A connector factory marks its size 16 contacts with up to three coloured rings, so that fitters can tell them apart. This is done by hand, slowly and with mix-ups. The factory needs an enclosed automatic ring coating machine: an operator tips in loose contacts and takes away cured, checked ones laid out in order. Other contact sizes will follow, so a changeover should replace few parts.

The machine runs two shifts in a heated hall. It arrives through a goods door and is moved now and then over a level floor. The factory keeps machines for ten years and wants every moving axis repairable with catalogue components.

The maker builds special machines. It cuts, bends, welds, turns, mills and grinds, and has regular suppliers for castings, forgings, mouldings, stampings, printed parts, extrusions, heat treatment, coatings, circuit boards and automation parts.

| Target or limit | Value |
|---|---|
| Contact | 25 mm long; pin 1.6 mm × 11 mm; barrel 2.6 mm |
| Rings | up to 3 colours, 3 mm apart, 0.5 to 1 mm wide |
| Rate | 20 contacts a minute |
| Finished contacts held | at least 250 |
| Loading device carries | 2 kg, tool included |
| Plan, handles included | at most 2,000 × 1,750 mm |
| Height | at most 2,100 mm |
| Mass | at most 700 kg |
| Supply | 220 V, 50 Hz, at most 4,600 W; air at 0.5 to 0.8 MPa |
| Safety | EN 60204-1, ISO 14119; no access while anything moves |
| Volume | 20 machines a year |
| Cost to make | at most 60,000 dollars |

The designer's answer:

## Three seconds for each contact

Twenty a minute leaves 3 s for feeding, three colours, curing, checking and unloading. These must run side by side, so each contact moves through a row of stations. A contact weighs under a gram. The real loads are the 2 kg tool at full reach, the machine's own moving masses, and people pulling at locked doors.

## Choosing the route

| Question | Chosen | Alternative | Why it loses |
|---|---|---|---|
| Transport | 340 mm dial, eight nests | straight line | seven stations at the 230 mm that the dial gives them, 300 mm from its axis, take 1,380 mm, plus a return run for the carriers |
| Feeding | shaken, lit plate under a camera | bowl feeder | its track is made for one contact |
| Loading | SCARA arm beside the dial | overhead gantry | its posts and rails stand in the way when the hopper is filled |
| Arm | own castings, catalogue drives | complete bought arm | its joints depend on one supplier for ten years |
| Ink | turning disc from below | pen or jet | a nib wears on the barrel; a jet needs cleaning for each colour |

The dial uses seven places: load, three colours, UV, camera, unload. The eighth is spare.

## Reaching the plate and the dial

The farthest pick is about 500 mm from the shoulder, the loading point about 485 mm. Links of 325 and 275 mm reach 600 mm.

| Axis | Load | What the drive gives |
|---|---|---|
| Shoulder | about 2.8 kg m² stretched out, estimated | 98 N m peak / 2.8 = 35 rad/s²; 360°/s in 0.18 s |
| Elbow | about 0.45 kg m², estimated | 56 N m peak; 600°/s in about 0.1 s |
| Lift | 3 kg, 29 N | 200 N, with a brake |
| Roll | the tool's inertia | 0.32 N m × 12 = 3.8 N m before losses |
| Dial | about 0.1 kg m², estimated | 9 N m; 45° takes 0.25 s plus ramps |
| Colour lift | 1 kg, 10 N | 350 N, as its drive holds it to half the rated torque; with a brake |

Both joint motors give 1.27 × 50 = 63 N m. That is more than their strain wave sets bear in steady running (39 and 25 N m), so the controller limits the current. The stretched arm tilts the shoulder with about 60 N m, estimated. One crossed roller bearing, 55 × 120 mm, takes this in 15 mm of height. In the inner link the two side walls alone would see 14 MPa.

The lift and roll share one 20 mm screw-spline, so no carriage rides on the arm's end. The posts between its two decks have spigots that put both nuts on one axis.

Screwed stops limit the shoulder, so that no part of the arm reaches the guard.

## Holding and inking a 2.6 mm barrel

Each nest is a small stepper with a hardened nose on its shaft. The nose's mouth is 3.65 mm wide for a 1.6 mm pin, so the arm may be 1 mm off. A sprung ball holds the contact with about 1 N; the gripper, closing with 12 N, pulls with about 3.5 N.

A 60 mm disc, 0.8 mm thick, turns in an ink pot between two scrapers. They leave 0.2 mm of ink on its rim. The disc rises to 0.1 mm below the barrel, and the ink bridges the gap. With the spindle at 1,000 rpm, the disc rolls along at 1,000 × 2.6 / 60 = 43 rpm, and a ring closes in 0.06 s. Pots are black acetal, because light cures the ink.

All ten slide and dial axes use the same size of 200 W motor, four of them with a brake. It is far too strong for the ink heads, but one size serves the cost aim and the spares shelf. The price is that a jammed ink head would push with 1,400 N at the motor's peak; the torque limit that the power supply asks for holds it to 350 N. On a nose, 37 mm from the stepper, that still bends the 5 mm shaft (about 1,050 MPa), so a lower limit must be set near the dial.

## Unloading without holding up the dial

A two-axis portal draws each contact out and lays it in a tray of 5 × 60 = 300 pockets; rejects drop in a cup. For the farthest pocket it travels 2 × 285 mm at 500 mm/s and 160 mm up and down at 250 mm/s: 1.8 s, before ramps and jaws.

## A deck that keeps the mass down

The robot, dial, feeder and stations stand on one 15 mm aluminium deck of 103 kg. An equally stiff steel plate would be 10.5 mm thick and weigh 210 kg, which would use up the whole margin below 700 kg. The deck lies on a welded cabinet of 50 × 3 mm tube that holds the controls. Above it stands a stainless guard with seven doors. Their acrylic stops the UV light.

## Made twenty times a year

| Pieces | Material | Process and what it asks |
|---|---|---|
| Cabinet, pedestals | S235 tube and plate | sawn, laser cut, welded; robot and dial pedestals faced afterwards |
| Skins, recesses, cabinet doors | DC01, 1.5 mm | laser cut, folded: one gauge, straight bends |
| Guard and door frames | 304 tube | sawn or mitred, welded, polished |
| Robot base, inner link | A356 | sand cast: draft, even walls, machined seats |
| Arm cover and hood | PA12 | printed: no mould to pay off over 20 sets |
| Outer link, stands, blocks | 6061-T6 | milled in two or three set-ups |
| Joint housings and hubs | 6061-T6, C45 | turned, pilots for location |
| Noses, fingers | O1 | machined, hardened, ground |
| Hopper and lid | 304 | laser cut, folded |
| Tray, feeder plate, pots | acetal | milled |

The cost aim rules out a mould for the arm's cover, and milling the base and inner link from solid. Motors, reducers, bearings, belts, slides, grippers, cameras and controls are bought.

## Leads through turning joints

Cables rise through grommets in the deck. A conduit arches from the robot's base to the top of its outer link. It ends on a fixed plate, so the cover lifts off without unplugging anything. The spindles get power and bus through a tube in the dial's axis and a slip ring. The leads to the unloader's moving parts lie in a cable chain.

A call to open a door first brakes the robot and the servo axes under power. After 0.5 s the safety relay cuts torque and air, and only then do the bolts draw. The grippers close by spring, so they keep their contacts.

## Building and servicing it

Weld and coat the cabinet, fit controls and doors, then screw down the deck. Build the dial, colour stations and unloader on it, then the feeder. The robot's joints are assembled on the bench, and the arm from the base outward. The guard is lowered over everything in one piece; its panels, roof and doors follow. Two screwed covers open the cabinet's back.

## Check against the brief

| Target | Verdict |
|---|---|
| Contact, three rings | to be tested; rings 0.8 mm wide, set 3 mm apart |
| 20 a minute | to be tested; the unloader has 1.2 s left for ramps, jaws and waiting. Curing within one stop is to be tested too |
| 250 held | met: 300 |
| 2 kg | to be tested at full speed; the torques allow it |
| Plan | met: 1,750 × 1,556 mm, with handles and the key in its lock |
| Height | met: 1,902 mm |
| 700 kg | about 640 kg, estimated (cabinet 240, deck 103, guard 160, the rest 140); the margin is under a tenth, so all pieces must be summed before release; to be weighed |
| 4,600 W | to be tested; robot 1,550, ten axes 2,000, 24 V supply 960, fans 54, hopper 30 make 4,594 W before losses, if all ran at full power together. Losses would then pass the limit, so the drives hold the six slides of the colour stations to half their rated torque: 4,594 − 6 × 100 = 3,994 W, which leaves 606 W for losses and for the other four axes' ramps, at two to three times rated torque; both are still to be worked out. The six slides' ramps are longer for it, and a jammed ink head still pushes with 350 N |
| Air | to be tested at 0.5 MPa; the regulator is set to 0.6 and can't raise a lower supply |
| Safety standards | EN 60204-1 missed: the isolator's handle is 543 mm above the floor and must move up to at least 600 mm. The rest to be tested; the locks hold 1,300 N, but what the door frames bear has to be calculated |
| Other contacts | to be tested; eight noses change, heights are programmed; contacts over 28 mm long or 4 mm thick need another tray |
| Catalogue components | met for motors, reducers, bearings, belts and slides, and for the 24 V relay through which the release button frees the lift's brake; a board of our own there would tie the lift to us. The relay stands 28 mm high on the arm's upper deck, where 64 mm are free below the button |
| Ten years, two shifts | not shown; the lives of reducers, screws, belts and grippers must be calculated for 19,200 contacts in 16 hours |
| 60,000 dollars | not costed; castings, printed covers and one size of slide motor serve it |

Weak spots:

- Between the shoulder's stops, only the controller keeps the gripper off the hopper and stations.
- The base's foot is 13.5 mm and its top 16 mm thick beside a 7 mm wall, so the foundry must chill both.
- The castors bear 250 kg each. On an uneven floor two of them may carry 320 kg each, so the cell is rolled on level floors only.
- The tray fills in a quarter of an hour. Changing it stops the cell, so an average of 20 a minute needs a cycle below 3 s; how far below isn't settled.

design.py (build123d, millimetres) builds the pieces and their assembly, and ends with product, the parts list, where each made piece names the folder of its shop programs. Its other words: bodies: what moves as one, the first standing still; joins: how the copies of a body hold; joints: a tree, each at 0 in the pose drawn; stops: copies that meet at the end of a range; couples: gears, screws, belts and cables; cables: drawn only; order: each copy with the way it comes from, and how far; show: about six seconds of the product at work; yearly: how many are made in a year; spec: the ratings, loads, sizes and flows of such a product; drives: what moves each axis; tools: tool points with their payload. Part 1 of 6:

FILE: design.py
"""Colour ring coating cell for connector contacts: cabinet, guard, SCARA loader, feeder, dial, three colour stations and unloader."""
import functools
import math
from collections import defaultdict, namedtuple
from contextlib import contextmanager

from build123d import *


CUT = Mode.SUBTRACT
UP, DOWN = (0, 0, 1), (0, 0, -1)
FLIP = Rot(180, 0, 0)
STAND_UP = Rot(90, 0, 0)  # turns a flat piece upright, its face toward -y


def at(x=0, y=0, z=0, turn=0):
    return Location((x, y, z), (0, 0, turn))


def facing(origin, z, x):
    return Plane(origin, x_dir=x, z_dir=z).location


def spot(frame, x=0, y=0, z=0):
    return tuple(round(v, 4) for v in (frame * Pos(x, y, z)).position)


def way(frame, x=0, y=0, z=0):
    return tuple(round(v, 6) for v in (frame * Pos(x, y, z)).position - frame.position)


def polar(r, angle):
    return r * math.cos(math.radians(angle)), r * math.sin(math.radians(angle))


def ring(d, count, start=0):
    return [polar(d / 2, start + 360 * k / count) for k in range(count)]


def grid(dx, dy, x=0, y=0):
    return [(x + i * dx / 2, y + j * dy / 2) for i in (-1, 1) for j in (-1, 1)]


def seen_from(frame, points):
    """Points of a frame's XY plane, in the plan of the frame that it lies in."""
    return [spot(frame, *p)[:2] for p in points]


# Threads and screws
PITCH = {2.5: 0.45, 3: 0.5, 4: 0.7, 5: 0.8, 6: 1, 8: 1.25, 16: 2, 20: 1.5}
CLEAR = {2.5: 2.9, 3: 3.4, 4: 4.5, 5: 5.5, 6: 6.6, 8: 9}
HEAD = {2.5: 4.5, 3: 5.5, 4: 7, 5: 8.5, 6: 10, 8: 13}
COUNTERSUNK = 2.24  # the head of a countersunk screw, in diameters
SINK = {2.5: 5.2, 3: 6.5, 4: 8, 5: 10, 6: 11, 8: 15}  # counterbores
KEY = {2.5: 2, 3: 2.5, 4: 3, 5: 4, 6: 5, 8: 6}
NUT = {3: (5.5, 2.4), 4: (7, 3.2), 5: (8, 4.7), 16: (24, 14.8)}  # across flats, height
RIVET_NUTS = {4: (6, 8.7, 4.5), 5: (7, 9.8, 5.5), 6: (9, 11.2, 6.5)}  # hole, length once set, length of thread
KEYS = {8: (2, 0.8), 11: (4, 1.5), 14: (5, 2)}  # DIN 6885: width, and height above the shaft
BUTTON_D = 22  # IEC 60947-5-1 panel buttons
CLIPS, CLIP_TAB, CLIP_T = {"Cable": 14, "Conduit": 20}, 8, 2  # P-clips
LEAD_IN = 0.5
PLAY = 0.04  # off the shaft of a slip fit
PRESS = 0.01  # off the seat of a bearing's outer ring
TIGHT, SNUG = -0.02, 0.01  # on a dowel's size: the reamer of the hole that keeps it, and of the one that slips over it
RUBBER_GRIP = 0.5  # off the bore of a rubber sleeve

# Cabinet
WIDTH, DEPTH, HEIGHT = 1700, 1500, 1900
FRAME_LOW, FRAME_TOP, DECK_T = 120, 800, 15
DECK = FRAME_TOP + DECK_T
TUBE, TUBE_WALL, TUBE_R = 50, 3, 4
SILL, LINTEL = FRAME_LOW + TUBE, FRAME_TOP - TUBE
OPENING = LINTEL - SILL
FRONT_MULLION = 980
CROSS_RAILS = (200, 830, 1330)
DECK_SCREWS = (250, 750, 1250)  # along each cross rail
SKIN, SKIN_INSET, FLOOR_GAP, FLOOR_T = 1.5, 4, 0.5, 2
BACK_SKINS, BACK_LAP, BACK_SCREWS_IN = (0, (WIDTH - TUBE) / 2), (18, 36), 50  # the two service covers
FACES = {"front": at(), "right": at(WIDTH, 0, 0, 90), "back": at(WIDTH, DEPTH, 0, 180), "left": at(0, DEPTH, 0, 270)}  # x along the face, y inward
FOOT_PLATE, FOOT_AT, FOOT_D, FOOT_TOP = (255, 115, 10), (60, 60), 120, 136  # screwed right up, the stud stays under the floor sheet
CASTOR_AT, CASTOR_HOLES, CASTOR_WHEEL, CASTOR_H, CASTOR_TRAIL, CASTOR_SWIVEL = (195, 62), (60, 48), 63, 88, 20, -22
DOOR_SPLIT, DOOR_GAP, DOOR_DEEP, DOOR_H, PIVOT_IN, PIVOT_D, WASHER_T = 485, 4, 20, 573, 10, 6, 1.6
DOOR_LOW = SILL + 2 * WASHER_T
DOOR_MID = DOOR_LOW + DOOR_H / 2
FAN_DOOR = (TUBE + DOOR_GAP, DOOR_SPLIT - DOOR_GAP / 2)
LOCK_DOOR = (DOOR_SPLIT + DOOR_GAP / 2, FRONT_MULLION - TUBE / 2 - DOOR_GAP)
PIVOTS = (FAN_DOOR[0] + PIVOT_IN, LOCK_DOOR[1] - PIVOT_IN)
CATCHES, CATCH_HOLES, CATCH_Y = (DOOR_SPLIT - 60, DOOR_SPLIT + 60), 36, 35
PULL_OFF, PULL_Z, PULL, PULL_SCREWS = 64, 468, (22, 100), 88
LOCK_X, LOCK_FLATS, LOCK_BACK, TONGUE_T = 514, 18, 20.5, 4
DROP_BOLT, DROP_BOLT_LIFT, DROP_BOLT_KNOB = (DOOR_SPLIT - 25, 12), 19, 24  # bolts the fan door to the sill from inside
FAN, FAN_T, FAN_HOLES, FAN_BORE, GRILLE, GRILLE_T = 120, 38, 105, 114, 126, 10
DOOR_FAN, PANEL_FANS = (206, 374), [(1121, 314), (1504, 348)]
SWITCH_AT, SWITCH_RECESS = (1511, 543), dict(length=80, width=80, depth=40, t=SKIN, angle=50)
SWITCH_SCREWS = [(-24, -24), (24, 24)]
AIR_AT, AIR_RECESS = (DEPTH - 408, 408), dict(length=285, width=255, depth=100, t=SKIN, angle=63)
AIR_SCREWS, GLANDS, GLAND_D = [(-22, 62), (108, 62)], [(-112, -92), (112, -92)], 20
SKIN_SCREWS = [(DEPTH - 92, 535), (DEPTH - 92, 411)]  # beside the air recess
MAINS_D, SERVICES = 12, {"hose": (8, (2, 0)), "valve": (4, (-4.5, 0)), "switch": (3, (-2, 5))}  # what passes the two glands

# Controls
BOARD_X, BOARD_Y, BACKPLATE = 535, 700, dict(length=800, width=OPENING - FLOOR_T - 6, depth=36, t=2, sides="NS")
BOARD_Z, BOARD_FIXING = SILL + FLOOR_T + BACKPLATE["width"] / 2, 22
BOARD_ANGLE, ANGLE_SCREW, ANGLE_SLOT = dict(length=30, width=42, depth=34, t=2, sides="N"), 30, 6  # its slot takes up the error of the welded frame
EAR = 9  # from a unit's case to its fixing screw
UNITS = {  # width, height, depth, places on the backplate
    "Breaker": (36, 85, 70, [(340, 180)]),
    "Contactor": (45, 80, 85, [(260, 180), (195, 180)]),
    "Safety relay": (68, 100, 115, [(115, 180)]),
    "Power supply": (110, 125, 150, [(0, 180)]),
    "PLC": (180, 100, 80, [(-220, 180)]),
    "Servo drive": (110, 170, 150, [(290, -40), (150, -40), (10, -40)]),
    "Vision computer": (60, 170, 150, [(-150, -40)]),
    "UV driver": (70, 130, 110, [(-290, -40)]),
    "Terminal block": (340, 45, 45, [(-185, -215), (185, -215)]),
}
DIN_RAIL, DIN_ROWS, DIN_SCREWS = (760, 35, 7.5), (180, -215), (-365, -90, 365)  # EN 60715 top hat
CONTROLLER, CONTROLLER_AT = (300, 260, 160), (1100, 1200)
FLOOR_EARTH, DECK_EARTH, GUARD_EARTH, DOOR_EARTH, TERMINAL_END = (960, 600), (450, 110), 420, (45, 260), (18, 0, 2.7)

# Guard
POST, BAR, GUARD_WALL, GUARD_R, ROOF_T, GAP = 40, 30, 2, 2.5, 2, 3
GUARD_TOP = HEIGHT - ROOF_T
GUARD_LOW, GUARD_HIGH = DECK + POST, GUARD_TOP - POST
GUARD_MID, GATE_H = (GUARD_LOW + GUARD_HIGH) / 2, GUARD_HIGH - GUARD_LOW - 2 * GAP
GATE_W = {"Wide": (WIDTH - 2 * POST - 3 * GAP) / 2, "Side": (DEPTH - 2 * POST - 3 * GAP) / 2, "Narrow": 490}
JAMB = POST + GAP
GATES = [  # name, face, hinged edge, hand, size
    ("front left door", "front", JAMB, 1, "Wide"), ("front right door", "front", WIDTH - JAMB, -1, "Wide"),
    ("left rear door", "left", JAMB, 1, "Side"), ("left front door", "left", DEPTH - JAMB, -1, "Side"),
    ("right door", "right", JAMB, 1, "Side"), ("back door", "back", WIDTH - JAMB, -1, "Wide"),
    ("narrow door", "back", GATE_W["Wide"], -1, "Narrow"),
]
MID_POSTS = {"right": JAMB + GATE_W["Side"] + GAP + POST / 2, "hinge": GATE_W["Wide"] + GAP + POST / 2, "back": GATE_W["Wide"] - GATE_W["Narrow"] - GAP - POST / 2}
HINGE_Z, HINGE_LEAF, HINGE_H, HINGE_T, HINGE_OUT, HINGE_HOLE, HINGE_PITCH = 333, 30, 60, 3, 5, 18, 40
HANDLE_L, HANDLE_SCREWS, HANDLE_OUT, HANDLE_WING = 195, 150, 25, 52
LUG, LUG_HOLE, LUG_IN, PANE_T, PANE_GAP, PANE_WASHER = (32, 16, 5), 22, 9, 5, 2, (16, 1.5)  # pushed from within, a pane bears on its lugs
STILE_LUGS, RAIL_LUG_END = (-420, -140, 140, 420), 100
INTERLOCK_IN, INTERLOCK, INTERLOCK_HOLES, LOCK_BOLT, LOCK_BOLT_Y, LOCK_STROKE = 110, (100, 30), 76, (8, 26), 57, 12  # body: width, depth; bolt: diameter, length
LOCK_PAD, ACTUATOR_T, ACTUATOR_HOLES = (46, 18, 6), 3, [(-15, 0), (15, 0)]
RAIL_TO_DOOR = (POST + BAR) / 2 + GAP  # from the middle of the guard's rail to that of the door's
DOOR_STOP, DOOR_STOP_IN, DOOR_BUFFER_D = (30, (5, 48), 4), 40, 15
WALL_PANELS = {"right": (MID_POSTS["right"] - POST / 2, DEPTH - POST - 4), "back": (POST + 4, MID_POSTS["back"] + POST / 2)}
PANEL_T, PANEL_LAP = 2, 30
PANEL_RAILS, PANEL_RAIL_SCREWS = (1340, 1730), (850, 1050, 1250, 1420)  # below the buttons and above the screen
VENT_D, VENT_IN = 6.5, 14  # where the welding gas leaves a low rail
SCREEN_AT, SCREEN, STOP_AT, BEACON_AT, RESET_AT = (1050, 1600), (190, 135), (1050, 1420), (1150, 1420), (950, 1420)
INSTRUMENTS = [(180, 1615), (180, 1535)]
ROOF_BEAMS, LAMP_Y, LAMP_L, LAMP_D = (640, 1132), 440, 440, 56

# Servo motors and steppers, to their flange standards
Frame = namedtuple("Frame", "size pilot pcd screw")
FLANGE_60, FLANGE_40 = Frame(60, 50, 70, 5), Frame(40, 30, 46, 4)
EAR_T, ENCODER_L, BRAKE_L = 8, 20, 30
JOINT_SHAFT, SERVO_SHAFT, SHAFT_L, ROLL_SHAFT, SHAFT_SHOULDER = 14, 11, 30, (8, 25), 3  # 400 W, 200 W, their length from the flange; 100 W
MOTOR_L = {"400 W": 72, "200 W": 62, "100 W": 58, "slide": 72}  # without brake and encoder
STEPPER, STEPPER_L, STEPPER_HOLES, STEPPER_PILOT, STEPPER_SHAFT = 28, 45, 23, 22, (5, 20)  # NEMA 11

# Robot; heights from the underside of its base
ROBOT_AT, RISER_H, HEADING, SHOULDER_POSE, ELBOW_POSE, ROLL_POSE = (1467, 642), 220, 225, -70, 103, -88
LINK_1, LINK_2, STROKE, ELBOW_RANGE, ROLL_RANGE = 325, 275, 200, 150, 360
# The shoulder's two stops screw into a ring of holes. In the outermost it turns 132 degrees each way; in this cell they are set so that no part of the arm can reach the guard
STOP_RING, STOP_RING_BACK, STOP_R, STOP_STEP, STOP_HOLES, STOPS_SET = (200, 10), -90, 88, 11, 14, (-11, 3)  # holes are counted from the front
BUFFER_D, BUFFER_H, ELBOW_STOP_R, ELBOW_SPACER, BOSS_W, OVERRUN = 30, 8, 63.5, 6, 24, 2  # the controller's limits lie the overrun short of the buffers
DATUM_D, DATUM_DEEP, SHOULDER_DATUM, ELBOW_DATUM = 5, 12, (66, 0), polar(53.5, 140)  # at a joint's zero a setting pin drops through the inner link into the next piece
Gear = namedtuple("Gear", "od w pcd screw pd boss bore boss_pcd cup ring_d ring_od rollers inner_pcd outer_pcd ring_screw flange flange_pcd")
SHOULDER = Gear(85, 10, 75, 4, 63.5, 40, 20, 30, 21.8, 55, 120, 85, 65, 105, 5, 116, 104)  # strain wave set 25, crossed roller bearing 55 x 120
ELBOW = Gear(70, 7.5, 62, 3, 50.8, 32, 16, 24, 21.3, 35, 95, 66, 45, 83, 4, 98, 88)  # strain wave set 20, crossed roller bearing 35 x 95
RATIO, RING_W, RING_GAP, HUB_FLANGE, HUB_SUNK, SPLINE_PROUD, CLAMP_T, SEAL, SHIM = 50, 15, 2, 8, 2, 4, 3, 1.5, 0.15
PLUG_HUB, PLUG_PAST, END_WASHER = 24, 0.5, (5.3, 20, 1.5)  # a wave generator's hub stands past the shaft's end, so that the washer clamps it
BASE_H, BASE_R, BASE_BACK, BASE_WALL, BASE_DECK, BASE_DRAFT = 152, 82, 140, 7, 16, 1.5
BASE_FOOT, BASE_MID, BASE_PCD, HOUSING_D, HOUSING_TOP = (228, 206, 12), -30, 132, 146, BASE_H + 14
BASE_HOLES, BASE_DOWELS = grid(170, 182, BASE_MID), [(BASE_MID, -93), (BASE_MID, 93)]
BASE_WINDOW, BASE_WINDOW_R, BASE_WINDOW_Z, COVER_SCREWS = (76, 76), 9, 72, grid(92, 92)
SOCKETS, BATTERY_HOLES, AIR_INLET = [(-18, -16), (18, -16)], [(-28, 20), (28, 20)], (0, 3)
BASE_CONDUIT, CONDUIT_D, BUSH_D, SPIGOT_PLAY = -112, 24, 7, 0.16
LINK_Z, LINK_H, LINK_R, LINK_WALL, LINK_DRAFT, LINK_FLOOR = 185, 45, (62, 52), 7, 2, 12
WELLS, CAPS, LINK_POCKETS, CAST_R = (80, 58), (104, 82), [(58, 162), (168, 278)], 4
PLATE_Z, PLATE_STEP, PLATE_TOP, REAR_R, NOSE_R = 246, 258, 266, 59, 45
COVER_EDGE, COVER_WALL, COVER_TOP, COVER_SEAM, COVER_LAP, COVER_TAPER, HOOD_BACK, HOOD_TOP = 6, 2.5, 410, 445, 10, 1.2, 165, 640  # the seam is a bonded lap
TOWER_R, TOWER_TOP, TOWER_CAP, SCOOP_X, SCOOP_LOW, LAP_R = (42, 39.5), 576, (36, 594), 200, 330, 38.1  # the tower clears the quill's top collar even while the buffer is squeezed
SKIRT_SCREWS, FOREARM_CONDUIT, RELEASE_AT, AIR_PORT = (45, 215), 52, (137, 0), (205, -35)
SKIRT_FLARE, SKIRT_H = 4, 12
LEAD_PLATE, LEAD_PLATE_R, LEAD_PLATE_GAP, LEAD_POSTS = ((31, 153), 62, 3), 8, 0.5, grid(28, 50, 86)  # it stays on the arm with its leads when the cover is lifted
QUILL_D, QUILL_BORE, QUILL_LOW, QUILL_L, QUILL_LEAD, COLLAR = 20, 14, 170, 403, 20, (38, 12)
COLLAR_SLIT, COLLAR_SCREW, QUILL_BUFFER, CIRCLIP = 1.5, (13.2, 6), (36, 5), (19, 1.3, 1.2)  # DIN 471 for 20: groove diameter, groove width, ring
NUT_D, NUT_RING, NUT_FLANGE, NUT_PCD, PULLEY_PCD = 40, 56, 72, 64, 31
PULLEY_PILOT = (42, 2)  # the collar that centres a pulley on the end of its rotary nut: diameter, height
SPLINE_NUT_LOW, SCREW_NUT_TOP = 219, 349
LOW_COLLAR, TOP_COLLAR = SPLINE_NUT_LOW - OVERRUN - QUILL_BUFFER[1] - COLLAR[1], SCREW_NUT_TOP + STROKE + OVERRUN + QUILL_BUFFER[1]
DRIVE_DECK, DRIVE_DECK_T, DECK_POSTS, DECK_POST_D, POST_THREAD = 314, 8, [(x, s * y) for x, y in ((122, 37), (240, 35.5)) for s in (-1, 1)], 11, 17.5
POST_SPIGOT, POST_SEAT = (7, 2.5), 3.2  # in reamed seats, the posts' spigots put the two rotary nuts on one axis
DECK_TOP = DRIVE_DECK + DRIVE_DECK_T
LEAD_LIFT = COVER_TOP - LEAD_PLATE[2] - DECK_TOP
BELT_PITCH, BELT_W, BELT_BACK, BELT_LAND, PULLEY_FACE, PULLEY_RIM, PULLEY_HUB = 3, 9, 0.8, 0.38, 10.3, 1, 7  # HTD 3M
LIFT_BELT, ROLL_BELT_1, ROLL_BELT_2 = (36, 48, 90), (18, 54, 75), (18, 72, 137)  # teeth of driver, follower and belt
LOW_BELT, HIGH_BELT, TENSION = 274.5, 305, 3
IDLER_D, IDLER_SPAN, IDLER_BEARING, IDLER_KEY, WAVE_WASHER = 8, 132.5, (6, 13, 5), (2, 42), (10, 12.6, 0.15, 0.8)  # the washer: bore, diameter, sheet, height as pressed
TENSIONER_D, TENSIONER_STUD, TENSIONER_THROW, TENSIONER_ALONG = 20, 12, 3, 55  # it bends the belt in by 19, so its throw takes up 1.8 of length each way
RELAY, RELAY_AT, RELAY_EARS, RELAY_HOLES = (27, 32, 20), 142, (10, 50, 1.5), [(0, -21), (0, 21)]  # switches the lift's brake
RELAY_TABS, TAB = {"supply": (0, 12), "output": (-9, 6), "brake": (9, 0), "button": (-9, -9), "return": (9, -10)}, (6.3, 0.8, 8)
JAW_OPEN, JAW_PAST = 1.5, 0.5  # the jaws could close past the barrel, so their spring bears on it
GRIPPER_D, GRIPPER_L, JAW_SCREW, FINGER_TIP, FINGER, FINGER_TAPER = 20, 75, 84, 115, (18, 12, 7, 4), 94
JAW_W, JAW_T, TOOL_CLAMP, FINGER_TOP = 7, 5, (34, 20, 4), GRIPPER_L + 1
GRIPPER_PIN, GRIPPER_FLAT = 5, 13  # down its shank: the cross pin that clocks it, and the flat for its set screw
FINGER_OUTLINE = [(s * w / 2, -z) for s in (-1, 1) for w, z in ((FINGER[0], FINGER_TOP), (FINGER[0], FINGER_TAPER), (FINGER[2], FINGER_TIP))[::-s]]
FINGER_SOCKET, FINGER_SOCKET_R, FINGER_FLOOR_R = (-JAW_SCREW - 7.5, 5 - FINGER_TOP), 2.2, 0.5
PIN_L, PIN_D, PIN_SHANK, PIN_BARREL, PIN_GRIP = 25, 1.6, 11, 2.6, 20  # a size 16 contact

# Ball screw slides
SLIDE_W, SLIDE_H, SLIDE_AXIS, SLIDE_HEAD, SLIDE_END, SLIDE_FLANGE, SLIDE_HOLES = 60, 64, 31, 50, 10, (86, 8), 74
TABLE_L, TABLE_HOLES = 60, grid(24, 44)
COUPLING_Z, SCREW_END = (19, 42), SHAFT_L + 2  # from the motor's face
SLIDES = {"Short": (80, 5), "Long": (300, 10), "Tray": (500, 10)}  # stroke, lead

# Dial and stations; u runs outward from the dial's axis, v anticlockwise, heights from the deck
DIAL_AT, LOAD_ANGLE, NESTS = (780, 590), -10, 8
DIAL_D, DIAL_BORE, DIAL_Z, DIAL_T, PIN_Z = 340, 50, 155, 15, 190
INDEXER, INDEXER_Z, INDEXER_MOTOR, INDEXER_RATIO, INDEXER_HOLES, INDEXER_PCD = 130, 100, (109, 10), 18, grid(110, 110), 96
CENTRE_TUBE, RING_RISER, RISER_FLANGE, SLIP_RING = (25, 2, 385), (44, 82, 95, 68), 8, (62, 92, 14)
SLIP_CORE, TORQUE_COLLAR, TORQUE_PIN = (30, 36, 44), (50, 10), (0, 19)  # the core runs clear of the tube, and a pin only keeps it from turning
BLOCK_U, BLOCK, BLOCK_SCREWS, BLOCK_DOWELS = 158, (10, 56, 36), 44, 32
NOSE_U, NOSE, NOSE_SEAT, NOSE_RELIEF, NOSE_BORE, NOSE_MOUTH = 170, (12, 36), 9, (3, 23.5), 1.65, 1
PLUNGER_Z, PLUNGER_L, PLUNGER_BALL, PLUNGER_OUT = 30, 7, 1.5, 0.2  # the contact pushes the ball back by half its stroke of 0.4
PIN_TIP = NOSE_U + NOSE[1] - NOSE_MOUTH - PIN_SHANK
COLOURS = [(-1, 40, 2, 75), (-2, 0, 70, 35), (-3, 0, 70, 35)]  # station, riser, reach and drop of the slides as they stand
INK_PUSH = 350  # newtons; the drives hold these slides to half their rated torque
REACH_U, REACH_V, LIFT_TOP = 215, 80, 265
STAND_W, STAND_T, STAND_OUT, STAND_H, GUSSET_H, GUSSET_TOP = 90, 12, 135, 179, 160, 45
STAND_SCREWS, GUSSET_SCREWS, GUSSET_FOOT_SCREWS = (-20, 20), (45, 100), (62, 120)
INK_ARM, INK_ARM_T, INK_WALL_T, INK_DROP, DISC_U, DISC_D, DISC_T = (-79, 30, 44), 10, 6, 10, -100, 60, 0.8
POT, POT_TOP, POT_SCREWS, WALL_SCREWS, SCRAPER_SCREWS = (30, 86, 22), -15, [(-37, -31), (37, -31)], (22, 0), grid(15, 72)
SCRAPER_T, SCRAPER_GAP, INK_FILM, INK_GAP = 1, 0.05, 0.2, 0.1  # the film on the disc's rim bridges its gap to the barrel
STAND_CLIP = 159  # up the upright's edge
UV_STATION, CAMERA_STATION, UNLOAD_STATION = -4, -5, -6
POLE_U, POLE_D, POLE_FOOT, POLE_HOLES, POLE_ARM_T = 300, 30, (40, 90, 12), [(0, -32), (0, 32)], 20
POLE_REACH, POLES = 88, {"UV": 290, "Camera": 380, "Roof": 100}
TRAVERSE_U, TRAVERSE_AT, TRAVERSE_Z, TRAVERSE_TOP, UNLOAD_DROP, GRIP_BLOCK = 584, 290, 335, 412, 20, (60, 32, 36)
PORTAL, PORTAL_T, PORTAL_LEG, PORTAL_FOOT = (170, 620, 385), 15, 70, (60, 15)
TRAY_U, TRAY_V, TRAY_AT, TRAY, TRAY_POCKETS, PALLET = 430, 520, 440, (170, 380, 15), (5, 60, 31, 6), (60, 71, 42)  # pallet: width, height, screws' seat
TRAY_POCKET, TRAY_AHEAD, PALLET_PLATE, PALLET_SCREWS = (28, 4, 4), 122, ((-30, 250), 110, 10), [(-20, 0), (20, 0)]  # 300 pockets last a quarter of an hour
TRAY_PIN, TRAY_DOWELS = (10, 3, 8.5), [(0, -60), (0, 60)]  # a taper head: diameter, tip, height; it finds its blind hole from 4 aside
TRAY_Z = SLIDE_H + PALLET[1] + PALLET_PLATE[2]
CUP_U, CUP, CUP_RING, CUP_SCREWS = 290, (70, 130, 1.5), (100, 10), [(0, -43), (0, 43)]  # takes the contacts that the camera rejects
SENSOR, SENSOR_HOLES = (20, 31, 11), [(-7, -12.7), (-7, 12.7)]
SENSORS = {"nest empty": (195, PIN_Z), "tray seated": (562, TRAY_Z + 3)}  # on the portal's legs, looking toward -u
CHAIN, CHAIN_R, CHAIN_L, CHAIN_FIXED = (36, 16), 50, 730, 540  # the traverse's cable chain: width and height, bend, length between its screws, fixed end
CHAIN_END, CHAIN_END_T, CHAIN_SCREWS = (-7, 30), 2, [(0, -13), (0, 13)]
TROUGH, TROUGH_U, TROUGH_SCREWS = dict(length=380, width=50, depth=20, t=2, sides="NS"), 620, (445, 515)
CHAIN_Z = PORTAL[2] + TROUGH["t"] + CHAIN_END_T + CHAIN[1] / 2
TOW_T, TOW_TOP, TOW_SCREWS = 8, PORTAL[2] + TROUGH["t"] + 2 * CHAIN_R, (300, 335)  # the bracket that tows it
FEED_CLIPS, FEED_CLIP_Z = (300, 470), 335

# Feeder and the rest of the deck
FEEDER_AT, FEEDER, FEEDER_PLATE, SHAKE = (1220, 380), (150, 300, 130), (23, 15), 1
FEEDER_HOLES, PLATE_HOLES = grid(110, 324), grid(128, 284)
HOPPER_AT, HOPPER_POST_H, VIBRATOR, HOPPER_HOLES = (1400, 345), 195, (-95, 180, 210, 40), grid(120, 120, 40)
HOPPER, HOPPER_MID, LID = dict(length=290, width=190, depth=72, t=SKIN, sides="NSE"), 15, dict(length=330, width=193.6, depth=15, t=SKIN, sides="NS")
LID_SHIFT, LID_TOP, LID_SCREW = 20, HOPPER["depth"] + SKIN + 0.6, (-124, HOPPER["depth"] - 8)  # its bends rest on the hopper's rim
PEDESTALS = {  # tube, wall, height, foot plate, its holes, their screw, top plate, plate thickness
    "Robot": (150, 6, RISER_H, (200, 264), grid(160, 236), 8, (230, 204), 14),
    "Dial": (120, 5, INDEXER_Z, (160, 160), grid(142, 142), 6, (INDEXER, INDEXER), 14),
    "Hopper": (TUBE, TUBE_WALL, HOPPER_POST_H, (100, 100), grid(80, 80), 6, (110, 60), 12),
}
DOWEL_IN, FOOT_DOWELS, INDEXER_DOWELS = 10, {"Robot": [(0, -118), (0, 118)], "Dial": [(-71, 0), (71, 0)]}, [(-45, 0), (45, 0)]  # these two are faced and reamed after welding
VIBRATOR_HOLES = grid(86, 36)
BOX, BOXES = (110, 86, 150), [(1520, 160), (1520, 255)]
BIN, BIN_AT, VALVES_AT = (220, 260, 55), (245, 530), (180, 1375)
GROMMET_D, GROMMETS = 40, {"robot": (1590, 900), "feeder": (1400, 130), "camera": (470, 780), "unloader": (1130, 1090), "tray": (260, 1230), "guard": (1590, 1390), "dial": (915, 810)}
STATION_GROMMETS = {"reach": (300, 175), "dip": (450, -70)}

# Frames
ROBOT = at(*ROBOT_AT, DECK + RISER_H, HEADING)
RISER = ROBOT * at(BASE_MID, 0, -RISER_H)
INNER = ROBOT * at(turn=SHOULDER_POSE)
OUTER = INNER * at(LINK_1, turn=ELBOW_POSE)
QUILL = OUTER * at(LINK_2)
DIAL = at(*DIAL_AT, DECK)


def station(k):
    return DIAL * at(turn=LOAD_ANGLE + k * 360 / NESTS)


def slide_length(kind):
    return SLIDE_HEAD + TABLE_L + SLIDES[kind][0] + SLIDE_END


def slide_holes(kind):
    return [(x, y * SLIDE_HOLES / 2) for x in (SLIDE_HEAD + 10, slide_length(kind) - 20) for y in (-1, 1)]


def table_x(travel):
    return SLIDE_HEAD + TABLE_L / 2 + travel


def pitch_r(teeth):
    return teeth * BELT_PITCH / (2 * math.pi)


def belt_runs(wheels):
    """A belt passes clockwise round pitch circles (x, y, r); r is negative where it runs on its back.
    For each straight run: the wheel that it leaves, the heading of its outside, its length, the next wheel and the length that lies on this."""
    pairs = list(zip(wheels, wheels[1:] + wheels[:1]))
    headings = [math.atan2(b[1] - a[1], b[0] - a[0]) + math.acos((a[2] - b[2]) / math.dist(a[:2], b[:2])) for a, b in pairs]
    return [(a, here, math.sqrt(math.dist(a[:2], b[:2]) ** 2 - (a[2] - b[2]) ** 2), b, abs(b[2]) * (math.copysign(1, b[2]) * (here - there) % math.tau))
            for (a, b), here, there in zip(pairs, headings, headings[1:] + headings[:1])]


@functools.cache
def belt_wheels(belt):
    """The wheels on which a stock belt is tight: its motor is drawn back, or else a roller is pushed into it."""
    r1, r2, low, high = pitch_r(belt[0]), pitch_r(belt[1]), *((-28, 0) if belt == ROLL_BELT_2 else (40, 200))
    for _ in range(40):
        size = (low + high) / 2
        wheels = [(0, 0, r1), (TENSIONER_ALONG, -size, -TENSIONER_D / 2 - BELT_BACK), (IDLER_SPAN, 0, r2)] if belt == ROLL_BELT_2 else [(0, 0, r1), (size, 0, r2)]
        slack = sum(run + wrap for _, _, run, _, wrap in belt_runs(wheels)) < belt[2] * BELT_PITCH
        low, high = (size, high) if slack else (low, size)
    return wheels


def centres(belt):
    return belt_wheels(belt)[-1][0]


LIFT_MOTOR_X, IDLER_X = LINK_2 - centres(LIFT_BELT), LINK_2 - centres(ROLL_BELT_2)
ROLL_MOTOR_X = IDLER_X - centres(ROLL_BELT_1)
SHOULDER_Z = LINK_Z + HUB_SUNK - HUB_FLANGE - RING_W - RING_GAP - SHOULDER.cup  # the circular spline's seat
ELBOW_Z = LINK_Z + LINK_H - HUB_SUNK + HUB_FLANGE + RING_W + RING_GAP + ELBOW.cup
BASE_REAR = facing((-BASE_BACK, 0, 0), (-math.cos(math.radians(BASE_DRAFT)), 0, math.sin(math.radians(BASE_DRAFT))), (0, -1, 0)) * Pos(0, BASE_WINDOW_Z)
UNLOADER = station(UNLOAD_STATION)
LIFT_BACK = -GRIP_BLOCK[1] / 2 - SLIDE_H  # v of the unloader's upright slide
PORTAL_V = LIFT_BACK - STAND_T - SLIDE_H
PORTAL_MID, UNLOAD_U = PORTAL_V - PORTAL_T / 2, TRAVERSE_U - table_x(TRAVERSE_AT)
TOW_U = UNLOAD_U - SLIDE_FLANGE[0] / 2
CHAIN_BEND = (CHAIN_L - math.pi * CHAIN_R + CHAIN_FIXED + TOW_U - TOW_T / 2) / 2
PORTAL_SCREWS = [PORTAL[0] + PORTAL_LEG * k for k in (0.25, 0.75)] + [PORTAL[1] - PORTAL_LEG * k for k in (0.25, 0.75)]
PORTAL_HOLES = grid(PORTAL[1] - PORTAL[0] - PORTAL_LEG, PORTAL_FOOT[0] - 18, sum(PORTAL[:2]) / 2)
TRAY_SLIDE = UNLOADER * at(TRAY_U, TRAY_V, 0, -90)
GROMMETS |= {f"{name} {n}": spot(station(k), *place)[:2] for n, (k, *_) in enumerate(COLOURS, 1) for name, place in STATION_GROMMETS.items()}


# Features that the pieces share; each adds to, or cuts from, the part being built


def span(size):
    return size if isinstance(size, tuple) else (-size / 2, size / 2)


def block(x, y, z, r=0, mode=Mode.ADD, plane=Plane.XY, taper=0):
    """A block over three spans (one number: centred), its upright edges rounded by r."""
    (x0, x1), (y0, y1), (z0, z1) = (sorted(span(s)) for s in (x, y, z))
    with BuildSketch(plane.offset(z0)) as plan:
        with Locations(((x0 + x1) / 2, (y0 + y1) / 2)):
            RectangleRounded(x1 - x0, y1 - y0, r) if r else Rectangle(x1 - x0, y1 - y0)
    extrude(plan.sketch, z1 - z0, taper=taper, mode=mode)


def rod(d, z, points=((0, 0),), mode=Mode.ADD, plane=Plane.XY):
    z0, z1 = sorted(span(z))
    with BuildSketch(plane.offset(z0)) as plan:
        with Locations(*points):
            Circle(d / 2)
    extrude(plan.sketch, z1 - z0, mode=mode)


def hole(d, z, points=((0, 0),), plane=Plane.XY):
    rod(d, z, points, CUT, plane)


def sunk(screw, z, points, plane=Plane.XY):
    """Clearance holes from z[0] to z[1], counterbored at z[0] for a cap screw's head."""
    hole(CLEAR[screw], z, points, plane)
    hole(SINK[screw], (z[0], z[0] + math.copysign(screw + 0.5, z[1] - z[0])), points, plane)


def prism(points, z, r=0, mode=Mode.ADD, plane=Plane.XY):
    z0, z1 = sorted(span(z))
    with BuildSketch(plane.offset(z0)) as plan:
        Polygon(*points, align=None)
        if r:
            fillet(plan.vertices(), r)
    extrude(plan.sketch, z1 - z0, dir=plane.z_dir, mode=mode)


def hexagon(across, z, point=(0, 0), mode=Mode.ADD, plane=Plane.XY):
    prism([(point[0] + x, point[1] + y) for x, y in ring(across / math.cos(math.pi / 6), 6)], z, mode=mode, plane=plane)


def turned(steps, edge=0, mode=Mode.ADD):
    """A body of revolution about z through (diameter, z); edge breaks its square outside corners."""
    points = [Vector(d / 2, z) for d, z in steps]
    sense = sum(a.cross(b).Z for a, b in zip(points, points[1:] + points[:1]))
    outline = []
    for a, b, c in zip(points[-1:] + points, points, points[1:] + points[:1]):
        square = abs((b - a).dot(c - b)) < 1e-6 and (b - a).cross(c - b).Z * sense > 0
        if edge and square and b.X and min((b - a).length, (c - b).length) > 2.2 * edge:
            outline += [b + (a - b).normalized() * edge, b + (c - b).normalized() * edge]
        else:
            outline.append(b)
    with BuildSketch(Plane.XZ) as section:
        Polygon(*[(p.X, p.Y) for p in outline], align=None)
    revolve(section.sketch, Axis.Z, mode=mode)


def seat(d, z, point=(0, 0), plane=Plane.XY):
    """A bore from z[0] to z[1] with a lead-in at its mouth, z[0]."""
    hole(d, z, [point], plane)
    with Locations(plane.location * Pos(*point, z[0]) * (Rot() if z[1] > z[0] else FLIP)):
        Cone(d / 2 + LEAD_IN, d / 2, LEAD_IN, align=(Align.CENTER, Align.CENTER, Align.MIN), mode=CUT)


def nut_seats(d, z, points, plane=Plane.XY):
    """Holes for flush rivet nuts, countersunk on the face at z[0]."""
    for point in points:
        seat(RIVET_NUTS[d][0], z, point, plane)


def egg(r0, r1, length, z, x=0):
    """Two circles on the x axis and their tangents."""
    a = math.degrees(math.acos((r0 - r1) / length))
    (x0, y0), (x1, y1) = polar(r0, a), polar(r1, a)
    with BuildSketch(Plane.XY.offset(z)) as plan:
        with BuildLine():
            Line((x + x0, -y0), (x + length + x1, -y1))
            ThreePointArc((x + length + x1, -y1), (x + length + r1, 0), (x + length + x1, y1))
            Line((x + length + x1, y1), (x + x0, y0))
            ThreePointArc((x + x0, y0), (x - r0, 0), (x + x0, -y0))
        make_face()
    return plan.sketch


def dee(r, back, corner, z, x=0):
    """A half circle toward +x on a square back with rounded corners."""
    with BuildSketch(Plane.XY.offset(z)) as plan:
        with BuildLine():
            Polyline((x, r), (back, r), (back, -r), (x, -r))
            ThreePointArc((x, -r), (x + r, 0), (x, r))
        make_face()
        fillet(plan.vertices().group_by(Axis.X)[0], corner)
    return plan.sketch


def tube(size, wall, r, z, plane=Plane.XY):
    block(size, size, z, r, plane=plane)
    block(size - 2 * wall, size - 2 * wall, z, max(r - wall, 0), CUT, plane)


ACROSS = Plane.XZ  # sketches in x and z; its own z runs along -y
ALONG = Plane.YZ  # sketches in y and z; its own z runs along x
SIDES = {"E": 0, "N": 90, "W": 180, "S": 270}
Fold = namedtuple("Fold", "x y leg flare mouth")


def fold_sizes(length, width, depth, t, sides="NSEW", angle=90):
    """The flat floor, the straight leg, its widening and the reach of the rim of a folded tray; bends have a radius of t."""
    a = math.radians(angle)
    back = 2 * t * math.tan(a / 2)
    x = (-length / 2 + back * ("W" in sides), length / 2 - back * ("E" in sides))
    y = (-width / 2 + back * ("S" in sides), width / 2 - back * ("N" in sides))
    leg = (depth - 2 * t * (1 - math.cos(a)) - t * math.cos(a)) / math.sin(a)
    return Fold(x, y, leg, round(leg * math.cos(a), 6), t * math.sin(a) + leg * math.cos(a))


def fold_edges(fold, sides):
    """For each flange: its turn, its distance from the middle, and its two ends."""
    x, y = fold.x, fold.y
    edges = {"E": (x[1], y), "N": (y[1], (-x[1], -x[0])), "W": (-x[0], (-y[1], -y[0])), "S": (-y[0], x)}
    return [(SIDES[side], *edges[side]) for side in sides]


def tray(length, width, depth, t, sides="NSEW", angle=90):
    fold = fold_sizes(length, width, depth, t, sides, angle)
    block(fold.x, fold.y, (0, t))
    for turn, out, (a, b) in fold_edges(fold, sides):
        root = at(turn=turn) * Pos(out, 0, 2 * t)
        with BuildSketch(Plane(root * Pos(0, 0, -2 * t) * Rot(0, 0, 90) * STAND_UP)) as section:
            with Locations(((a + b) / 2, t / 2)):
                Rectangle(b - a, t)
        revolve(section.sketch, Axis(root.position, -root.y_axis.direction), angle)
        prism([(0, a), (fold.leg, a - fold.flare), (fold.leg, b + fold.flare), (0, b)], (-2 * t, -t), plane=Plane(root * Rot(0, -angle, 0)))


# Standard parts


def cap_screw(d, length):
    with BuildPart() as screw:
        turned([(0, -length), (0.8 * d, -length), (d, 0.1 * d - length), (d, 0), (HEAD[d], 0), (HEAD[d], 0.9 * d), (HEAD[d] - 0.2 * d, d), (0, d)])
        hexagon(KEY[d], (0.45 * d, d), mode=CUT)
    return screw.part


def button_screw(d, length):
    with BuildPart() as screw:
        turned([(0, -length), (0.8 * d, -length), (d, 0.1 * d - length), (d, 0), (1.9 * d, 0), (1.9 * d, 0.1 * d), (1.5 * d, 0.38 * d), (0.85 * d, 0.55 * d), (0, 0.55 * d)])
        hexagon(0.62 * d, (0.2 * d, d), mode=CUT)
    return screw.part


def countersunk_screw(d, length):
    with BuildPart() as screw:
        turned([(0, -length), (0.8 * d, -length), (d, 0.1 * d - length), (d, (1 - COUNTERSUNK) * d / 2), (COUNTERSUNK * d, 0), (0, 0)])
        hexagon(0.66 * d, (-0.4 * d, 0), mode=CUT)
    return screw.part


def set_screw(d, length):
    with BuildPart() as screw:
        turned([(0, -length), (0.76 * d, -length), (d, 0.12 * d - length), (d, 0), (0, 0)])
        hexagon(d / 2, (-0.39 * length, 0), mode=CUT)
    return screw.part


def nut(d, across, high):
    with BuildPart() as part:
        hexagon(across, (0, high))
        hole(d, (0, high))
    return part.part


def washer(bore, d, t):
    with BuildPart() as part:
        turned([(bore, 0), (d, 0), (d, t), (bore, t)])
    return part.part


def dowel(d, length):
    with BuildPart() as pin:
        turned([(0, 0), (d, 0), (d, length), (0, length)], 0.1 * d)
    return pin.part


def rivet_nut(d):
    body, length, thread = RIVET_NUTS[d]
    with BuildPart() as part:
        turned([(d, -length), (body, -length), (body, -LEAD_IN), (body + 2 * LEAD_IN, 0), (d + 0.7, 0), (d + 0.7, thread - length), (d, thread - length)])
    return part.part


def make_rivet_nut_m4():
    return rivet_nut(4)


def make_rivet_nut_m5():
    return rivet_nut(5)


def make_rivet_nut_m6():
    return rivet_nut(6)


def make_weld_stud():
    with BuildPart() as stud:
        turned([(0, 0), (6.5, 0), (6.5, 1), (4.5, 1), (4.5, 2), (5, 2), (5, 12), (0, 12)])
    return stud.part


def make_ring_terminal():
    with BuildPart() as terminal:
        block((-4.5, 9), 9, (0, 1), 3)
        rod(5, (7, TERMINAL_END[0]), [TERMINAL_END[1:]], plane=ALONG)
        hole(5.3, (0, 1))
    return terminal.part


def make_thumb_screw():
    with BuildPart() as screw:
        turned([(0, -12), (4, -12), (4, 0), (8, 0), (8, 6), (16, 6), (16, 9.5), (0, 9.5)], 0.4)
    return screw.part


def push_in_bush(bore, d, length):
    with BuildPart() as bush:
        turned([(bore, -length), (d - 0.6, -length), (d + 0.08, 1 - length), (d + 0.08, 0), (d + 3, 0), (d + 3, 1), (bore, 1)])
    return bush.part


def make_nut_m3():
    return nut(3, *NUT[3])


def make_nut_m4():
    return nut(4, *NUT[4])


def make_nut_m5():
    return nut(5, *NUT[5])


def make_foot_nut():
    return nut(16, *NUT[16])


def make_gland_nut():
    return nut(GLAND_D, 26, 5)


def make_button_nut():
    return nut(BUTTON_D, 27, 5)


def make_door_washer():
    return washer(6.4, 12, WASHER_T)


def make_door_pivot():
    return dowel(PIVOT_D, TUBE + 10)


def p_clip(d):  # rubber lined; its screw at the origin, the cable along x
    axis = [(d / 2 + CLIP_TAB, d / 2 + CLIP_T)]
    with BuildPart() as clip:
        block(12, (-5, axis[0][0]), (0, CLIP_T), 1)
        rod(d + 2 * CLIP_T - 0.1, 12, axis, plane=ALONG)
        hole(d + 0.1, 12, axis, ALONG)
        hole(CLEAR[4], (0, CLIP_T))
    return clip.part


def make_cable_clip():
    return p_clip(CLIPS["Cable"])


def make_conduit_clip():
    return p_clip(CLIPS["Conduit"])


# Cabinet: a welded frame of square tube with welded skins


def frame_rail(length):
    tube(TUBE, TUBE_WALL, TUBE_R, (0, length), ALONG)


def make_corner_post():
    with BuildPart() as post:
        frame_rail(FRAME_TOP - FRAME_LOW)
    return post.part


def make_mullion():
    with BuildPart() as post:
        frame_rail(OPENING)
    return post.part


def back_screws():
    """Along a service cover's upper and lower edge."""
    return [TUBE + BACK_SCREWS_IN, (TUBE + BACK_SKINS[1]) / 2, BACK_SKINS[1] - BACK_SCREWS_IN]


def back_holes():
    return [(x, z) for x in back_screws() for z in (SILL - TUBE / 2, LINTEL + TUBE / 2)]


def make_back_rail():
    with BuildPart() as rail:
        frame_rail(WIDTH - 2 * TUBE)
        nut_seats(4, (-TUBE / 2, 0), [(shift + x - TUBE, 0) for shift in BACK_SKINS for x in back_screws()], ACROSS)
    return rail.part


def door_rail_with_pivots():
    frame_rail(WIDTH - 2 * TUBE)
    hole(PIVOT_D - 0.02, TUBE, [(x - TUBE, PIVOT_IN - TUBE / 2) for x in PIVOTS])


def make_sill():
    with BuildPart() as rail:
        door_rail_with_pivots()
        hole(7, (0, TUBE / 2), [(DROP_BOLT[0] - TUBE, DROP_BOLT[1] - TUBE / 2)])
    return rail.part


def catch_screws():
    return [(x + s * CATCH_HOLES / 2, CATCH_Y) for x in CATCHES for s in (-1, 1)]


def make_lintel():
    with BuildPart() as rail:
        door_rail_with_pivots()
        nut_seats(4, (-TUBE / 2, 0), [(x - TUBE, y - TUBE / 2) for x, y in catch_screws()])
    return rail.part


def make_floor_rail():
    with BuildPart() as rail:
        frame_rail(DEPTH - 2 * TUBE)
    return rail.part


def make_deck_rail():
    with BuildPart() as rail:
        frame_rail(DEPTH - 2 * TUBE)
        nut_seats(6, (TUBE / 2, 0), [(y - TUBE, 0) for y in DECK_SCREWS])
        nut_seats(5, (-TUBE / 2, 0), [(BOARD_Y - BOARD_FIXING - TUBE, 0)])  # for the backplate
    return rail.part


def make_foot_plate():
    with BuildPart() as plate:
        block((0, FOOT_PLATE[0]), (0, FOOT_PLATE[1]), FOOT_PLATE[2], 4)
        hole(16, FOOT_PLATE[2], [FOOT_AT])
        hole(6, FOOT_PLATE[2], grid(*CASTOR_HOLES, *CASTOR_AT))
        hole(CLEAR[PIVOT_D], FOOT_PLATE[2], [(PIVOTS[0], PIVOT_IN)])  # the way in for a door's pivot
    return plate.part


def backplate_feet():
    return [(BOARD_X + x, BOARD_Y + BOARD_FIXING) for x in (-250, 0, 250)]


def controller_feet():
    return grid(CONTROLLER[0] + 2 * EAR, CONTROLLER[1] - 60)


def floor_holes():
    return backplate_feet() + seen_from(at(*CONTROLLER_AT), controller_feet())


def make_floor():
    with BuildPart() as floor:
        block((TUBE + FLOOR_GAP, WIDTH - TUBE - FLOOR_GAP), (TUBE + FLOOR_GAP, DEPTH - TUBE - FLOOR_GAP), (0, FLOOR_T), 2)
        nut_seats(5, (FLOOR_T, 0), floor_holes())
        hole(CLEAR[5], (0, FLOOR_T), [FLOOR_EARTH])
        for k in range(8):  # the cooling air leaves here
            block((350, 700), (1000 + 40 * k, 1008 + 40 * k), (0, FLOOR_T), 3, CUT)
    return floor.part


def skin(x0, x1):
    block((x0, x1), (SILL, LINTEL), (0, SKIN))


def fan_opening(x, y):
    hole(FAN_BORE, (0, SKIN), [(x, y)])
    hole(CLEAR[4], (0, SKIN), grid(FAN_HOLES, FAN_HOLES, x, y))


def recess_opening(recess, x, y):
    fold = fold_sizes(**recess)
    reach = fold.mouth - 0.5
    block((x + fold.x[0] - reach, x + fold.x[1] + reach), (y + fold.y[0] - reach, y + fold.y[1] + reach), (0, SKIN), 1, CUT)


def make_side_skin():
    with BuildPart() as panel:
        skin(TUBE, (DEPTH - TUBE) / 2)
    return panel.part


def make_back_skin():  # screwed on, so that the robot controller and the rear of the backplate can be reached
    with BuildPart() as panel:
        block((TUBE - BACK_LAP[0], BACK_SKINS[1] + BACK_LAP[0]), (SILL - BACK_LAP[1], LINTEL + BACK_LAP[1]), (0, SKIN), 4)
        hole(CLEAR[5], (0, SKIN), back_holes())
    return panel.part


def make_air_skin():
    with BuildPart() as panel:
        skin((DEPTH + TUBE) / 2, DEPTH - TUBE)
        recess_opening(AIR_RECESS, *AIR_AT)
        hole(CLEAR[5], (0, SKIN), SKIN_SCREWS)
    return panel.part


def make_front_skin():
    with BuildPart() as panel:
        skin(FRONT_MULLION + TUBE / 2, WIDTH - TUBE)
        recess_opening(SWITCH_RECESS, *SWITCH_AT)
        for fan in PANEL_FANS:
            fan_opening(*fan)
    return panel.part


def make_air_recess():
    with BuildPart() as recess:
        tray(**AIR_RECESS)
        hole(CLEAR[4], (0, SKIN), AIR_SCREWS)
        hole(GLAND_D + 0.5, (0, SKIN), GLANDS)
    return recess.part


def make_switch_recess():
    with BuildPart() as recess:
        tray(**SWITCH_RECESS)
        hole(12, (0, SKIN))
        hole(CLEAR[4], (0, SKIN), SWITCH_SCREWS)
    return recess.part


def on_door(door, x, z):
    """A point of the cabinet's front on a door, whose y runs downward."""
    return x - sum(door) / 2, DOOR_MID - z


def cabinet_door(door, pivot, pull):
    tray(door[1] - door[0], DOOR_H, DOOR_DEEP, SKIN)
    hole(PIVOT_D + 0.3, DOOR_H, [(on_door(door, pivot, 0)[0], PIVOT_IN)], ACROSS)
    x, y = on_door(door, pull, PULL_Z)
    block((x - 8, x + 8), (y - 37, y + 37), (0, SKIN), 2, CUT)
    hole(CLEAR[3], (0, SKIN), [(x, y + s * PULL_SCREWS / 2) for s in (-1, 1)])

def make_fan_door():
    with BuildPart() as door:
        cabinet_door(FAN_DOOR, PIVOTS[0], DOOR_SPLIT - PULL_OFF)
        fan_opening(*on_door(FAN_DOOR, *DOOR_FAN))
        hole(CLEAR[6], (-DOOR_H, 0), [(on_door(FAN_DOOR, DROP_BOLT[0], 0)[0], DROP_BOLT[1])], ACROSS)
    return door.part


def make_lock_door():
    with BuildPart() as door:
        cabinet_door(LOCK_DOOR, PIVOTS[1], DOOR_SPLIT + PULL_OFF)
        with BuildSketch() as keyhole:  # its flats keep the lock from turning
            with Locations(on_door(LOCK_DOOR, LOCK_X, PULL_Z)):
                Circle(GLAND_D / 2 + 0.15)
                Rectangle(2 * GLAND_D, LOCK_FLATS + 0.3, mode=Mode.INTERSECT)
        extrude(keyhole.sketch, SKIN, mode=CUT)
    return door.part


def make_drop_bolt_guide():
    with BuildPart() as guide:
        block(16, (SKIN - DROP_BOLT[1], 6), (6, 66))
        hole(6.1, (6, 66))
        with BuildSketch(ACROSS):
            with Locations((0, DROP_BOLT_KNOB + DROP_BOLT_LIFT / 2)):
                SlotCenterToCenter(DROP_BOLT_LIFT, 4.04, 90)
        extrude(amount=-6, mode=CUT)
    return guide.part


def make_drop_bolt():
    with BuildPart() as bolt_bar:
        turned([(0, -20), (4, -20), (6, -17), (6, 44), (0, 44)])
        rod(4, (-10, 0), [(0, DROP_BOLT_KNOB)], plane=ACROSS)
        rod(10, (-20, -10), [(0, DROP_BOLT_KNOB)], plane=ACROSS)
    return bolt_bar.part


def make_door_pull():
    with BuildPart() as pull:
        block(*PULL, (0, 2), 2)
        block(15.5, 73.5, (-12, 0), 2)
        block(12, 70, (-10.5, 2), 2, CUT)
        hole(CLEAR[3], (0, 2), [(0, s * PULL_SCREWS / 2) for s in (-1, 1)])
    return pull.part


def quarter_slot(r, z):
    """The slot in which a pin of 2 mm stops a quarter turn."""
    with BuildSketch(Plane.XY.offset(z[0])) as slot:
        SlotArc(Edge.make_circle(r, start_angle=0, end_angle=90), 2.04)
    extrude(slot.sketch, z[1] - z[0], dir=UP, mode=CUT)


def make_lock_barrel():
    with BuildPart() as barrel:
        turned([(12.04, -17), (GLAND_D, -17), (GLAND_D, 0), (26, 0), (23, 4), (16, 4), (16, 1), (12.04, 1)])
        quarter_slot(7, (-2, 1))
        for s in (-1, 1):
            block(GLAND_D, (s * LOCK_FLATS / 2, s * GLAND_D), (-17, 0), mode=CUT)
    return barrel.part


def make_lock_plug():
    with BuildPart() as plug:
        turned([(0, -LOCK_BACK), (15, -LOCK_BACK), (15, -17.05), (12, -17.05), (12, 1.05), (15.8, 1.05), (15.8, 4), (0, 4)])
        rod(2, (-1.5, 1.05), [(7, 0)])
        block(6, 6, (-LOCK_BACK - TONGUE_T, -LOCK_BACK))
        hole(4, (-LOCK_BACK - TONGUE_T, -13))
        block(2.4, 9, (4, 12))  # the key
        rod(22, 2.4, [(0, 20)], plane=ALONG)
    return plug.part


def make_lock_tongue():
    with BuildPart() as tongue:
        block((-48, 9), 18, (0, TONGUE_T), 4)
        block(6.04, 6.04, (0, TONGUE_T), mode=CUT)
    return tongue.part


def make_door_catch():
    with BuildPart() as catch:
        block(50, (DOOR_DEEP - CATCH_Y, 10), (-4, 0))
        block(24, (DOOR_DEEP - CATCH_Y, 10), (-15, 0))
        hole(CLEAR[4], (-4, 0), [(s * CATCH_HOLES / 2, 0) for s in (-1, 1)])
    return catch.part


def make_foot():
    with BuildPart() as foot:
        turned([(0, 6), (FOOT_D, 6), (FOOT_D, 17), (FOOT_D - 10, 21), (70, 24), (34, 36), (16, 36), (16, FOOT_TOP), (0, FOOT_TOP)])
        hexagon(24, (36, 49))
    return foot.part


def make_foot_pad():
    return washer(20, FOOT_D - 2, 6)


def make_castor_plate():
    with BuildPart() as plate:
        block(77, 67, (-3, 0), 6)
        hole(CLEAR[6], (-3, 0), grid(*CASTOR_HOLES))
        turned([(0, -3), (16, -3), (16, -14), (30, -14), (30, -18), (0, -18)])  # king pin
    return plate.part


def make_castor_fork():
    axle = CASTOR_WHEEL / 2 - CASTOR_H
    with BuildPart() as fork:
        turned([(16.04, -3.05), (50, -3.05), (56, -10), (56, -20), (31, -20), (31, -13.95), (16.04, -13.95)])
        for side in ((-22, -19), (19, 22)):
            prism([(-17, -18), (-CASTOR_TRAIL - 13, axle - 9), (-CASTOR_TRAIL + 11, axle - 11), (17, -18)], side, 3, plane=ALONG)
        rod(10, 48, [(-CASTOR_TRAIL, axle)], plane=ALONG)
    return fork.part


def make_castor_wheel():
    with BuildPart() as wheel:
        turned([(10.04, -18), (22, -18), (22, -12), (54, -12), (58, -16), (CASTOR_WHEEL - 6, -16), (CASTOR_WHEEL, -11), (CASTOR_WHEEL, 11), (CASTOR_WHEEL - 6, 16), (58, 16), (54, 12), (22, 12), (22, 18), (10.04, 18)])
    return wheel.part


def make_fan():
    with BuildPart() as fan:
        block(FAN, FAN, (-FAN_T, 0), 6)
        hole(FAN_BORE, (-FAN_T, 0))
        rod(50, (-FAN_T, -4))
        for turn in (0, 90):
            block(FAN_BORE + 2, 5, (-FAN_T, 3 - FAN_T), plane=Plane(at(turn=turn)))
        for k in range(5):
            block((22, 53), 32, 1.5, plane=Plane(at(z=-18, turn=72 * k) * Rot(35, 0, 0)))
        hole(4, (-12, 0), grid(FAN_HOLES, FAN_HOLES))
    return fan.part


def make_fan_guard():
    with BuildPart() as guard:
        block(GRILLE, GRILLE, (0, GRILLE_T), 6)
        hole(FAN_BORE, (0, GRILLE_T))
        for d in range(42, FAN_BORE - 4, 16):
            turned([(d, 6), (d + 6, 6), (d + 6, 9), (d, 9)])
        rod(28, (6, GRILLE_T))
        for turn in (0, 60, 120):
            block(FAN_BORE + 2, 4, (5, GRILLE_T), plane=Plane(at(turn=turn)))
        sunk(4, (GRILLE_T, 0), grid(FAN_HOLES, FAN_HOLES))
    return guard.part


def make_isolator():
    with BuildPart() as switch:
        block(62, 62, (-8, 0), 4)
        block(50, 56, (-62, -8), 3)
        hole(4, (-10, 0), SWITCH_SCREWS)
        hole(8.04, (-12, 0))
    return switch.part


def make_isolator_plate():
    with BuildPart() as plate:
        block(64, 64, (0, 6), 5)
        turned([(0, 6), (54, 6), (52, 14), (0, 14)])
        hole(8.04, (0, 14))
        hole(14, (0, 2.5))
        quarter_slot(14, (11, 14))
        hole(CLEAR[4], (0, 6), SWITCH_SCREWS)
    return plate.part


def make_isolator_knob():
    with BuildPart() as knob:
        turned([(0, -11), (8, -11), (8, 0.3), (13, 0.3), (13, 2.45), (8, 2.45), (8, 14.05), (50, 14.05), (48, 26), (0, 26)])
        rod(2, (11.5, 14.05), [(14, 0)])
        block(48, 11, (26, 42), 4)
    return knob.part


AIR_AXIS = Plane.XZ.shift_origin((0, 0, 36))  # the air unit's upright parts stand on this plane's z, which runs downward


def make_air_unit():
    with BuildPart() as unit:
        block((-34, 120), (-10, 72), (0, 3), 3)
        hole(CLEAR[4], (0, 3), AIR_SCREWS)
        for x in (10, 76):
            block((x - 26, x + 26), (-10, 40), (3, 62), 5)
            rod(44, (10, 72), [(x, 0)], plane=AIR_AXIS)
            rod(12, (72, 88), [(x, 0)], plane=AIR_AXIS)
        block((-78, -24), (-6, 36), (14, 58), 4)
        rod(26, (-80, 112), [(15, 36)], plane=ALONG)
    return unit.part


def make_air_knobs():
    with BuildPart() as knobs:
        rod(38, (-78, -40), [(10, 0)], plane=AIR_AXIS)
        block((-74, -36), (36, 104), (18, 56), 3)  # coil of the dump valve
        block((-40, 0), (44, 52), (32, 40))
    return knobs.part


def make_air_gauge():
    with BuildPart() as gauge:
        turned([(0, 0), (14, 0), (14, 4), (42, 4), (42, 24), (37, 24), (37, 22), (0, 22)])
    return gauge.part


def make_gauge_dial():
    with BuildPart() as dial:
        rod(37, (22, 23))
        block(1.2, (-3, 15), (23, 23.5), plane=Plane(at(turn=-30)))
    return dial.part


def make_pressure_switch():
    with BuildPart() as switch:
        block((-114, -80), (-2, 32), (20, 84), 2)
        block((-109, -85), (12, 27), (83, 84), mode=CUT)
    return switch.part


def gland(holes):
    with BuildPart() as part:
        turned([(0, -10), (GLAND_D, -10), (GLAND_D, 0), (23, 0), (23, 17), (17, 24), (0, 24)])
        hexagon(24, (0, 5))
        for d, point in holes:
            hole(d + 0.1, (-10, 24), [point])
    return part.part


def make_mains_gland():
    return gland([(MAINS_D, (0, 0))])


def make_service_gland():
    return gland(SERVICES.values())


def on_rail(name):
    return UNITS[name][3][0][1] in DIN_ROWS


def unit_ears(name):
    return [(0, s * (UNITS[name][1] / 2 + EAR)) for s in (-1, 1)]


def unit_screws():
    return [(x + dx, y + dy) for name, unit in UNITS.items() if not on_rail(name) for x, y in unit[3] for dx, dy in unit_ears(name)]


def din_screws():
    return [(x, y) for y in DIN_ROWS for x in DIN_SCREWS]


def make_din_rail():
    length, w, h = DIN_RAIL
    half = [(13.5, 0), (13.5, h - 1), (w / 2, h - 1), (w / 2, h), (12.5, h), (12.5, 1)]
    with BuildPart() as rail:
        prism(half + [(-y, z) for y, z in half[::-1]], length, plane=ALONG)
        hole(CLEAR[4], (0, 1), [(x, 0) for x in DIN_SCREWS])
    return rail.part


def angle_screws():
    return [(x - BOARD_X, LINTEL - ANGLE_SCREW - BOARD_Z) for x in CROSS_RAILS[:2]]


def make_backplate():
    with BuildPart() as plate:
        tray(**BACKPLATE)
        nut_seats(4, (0, BACKPLATE["t"]), [(x, -y) for x, y in unit_screws() + din_screws() + angle_screws()])
        hole(CLEAR[5], (-BACKPLATE["width"], 0), [(x - BOARD_X, BOARD_FIXING) for x, _ in backplate_feet()], ACROSS)
    return plate.part
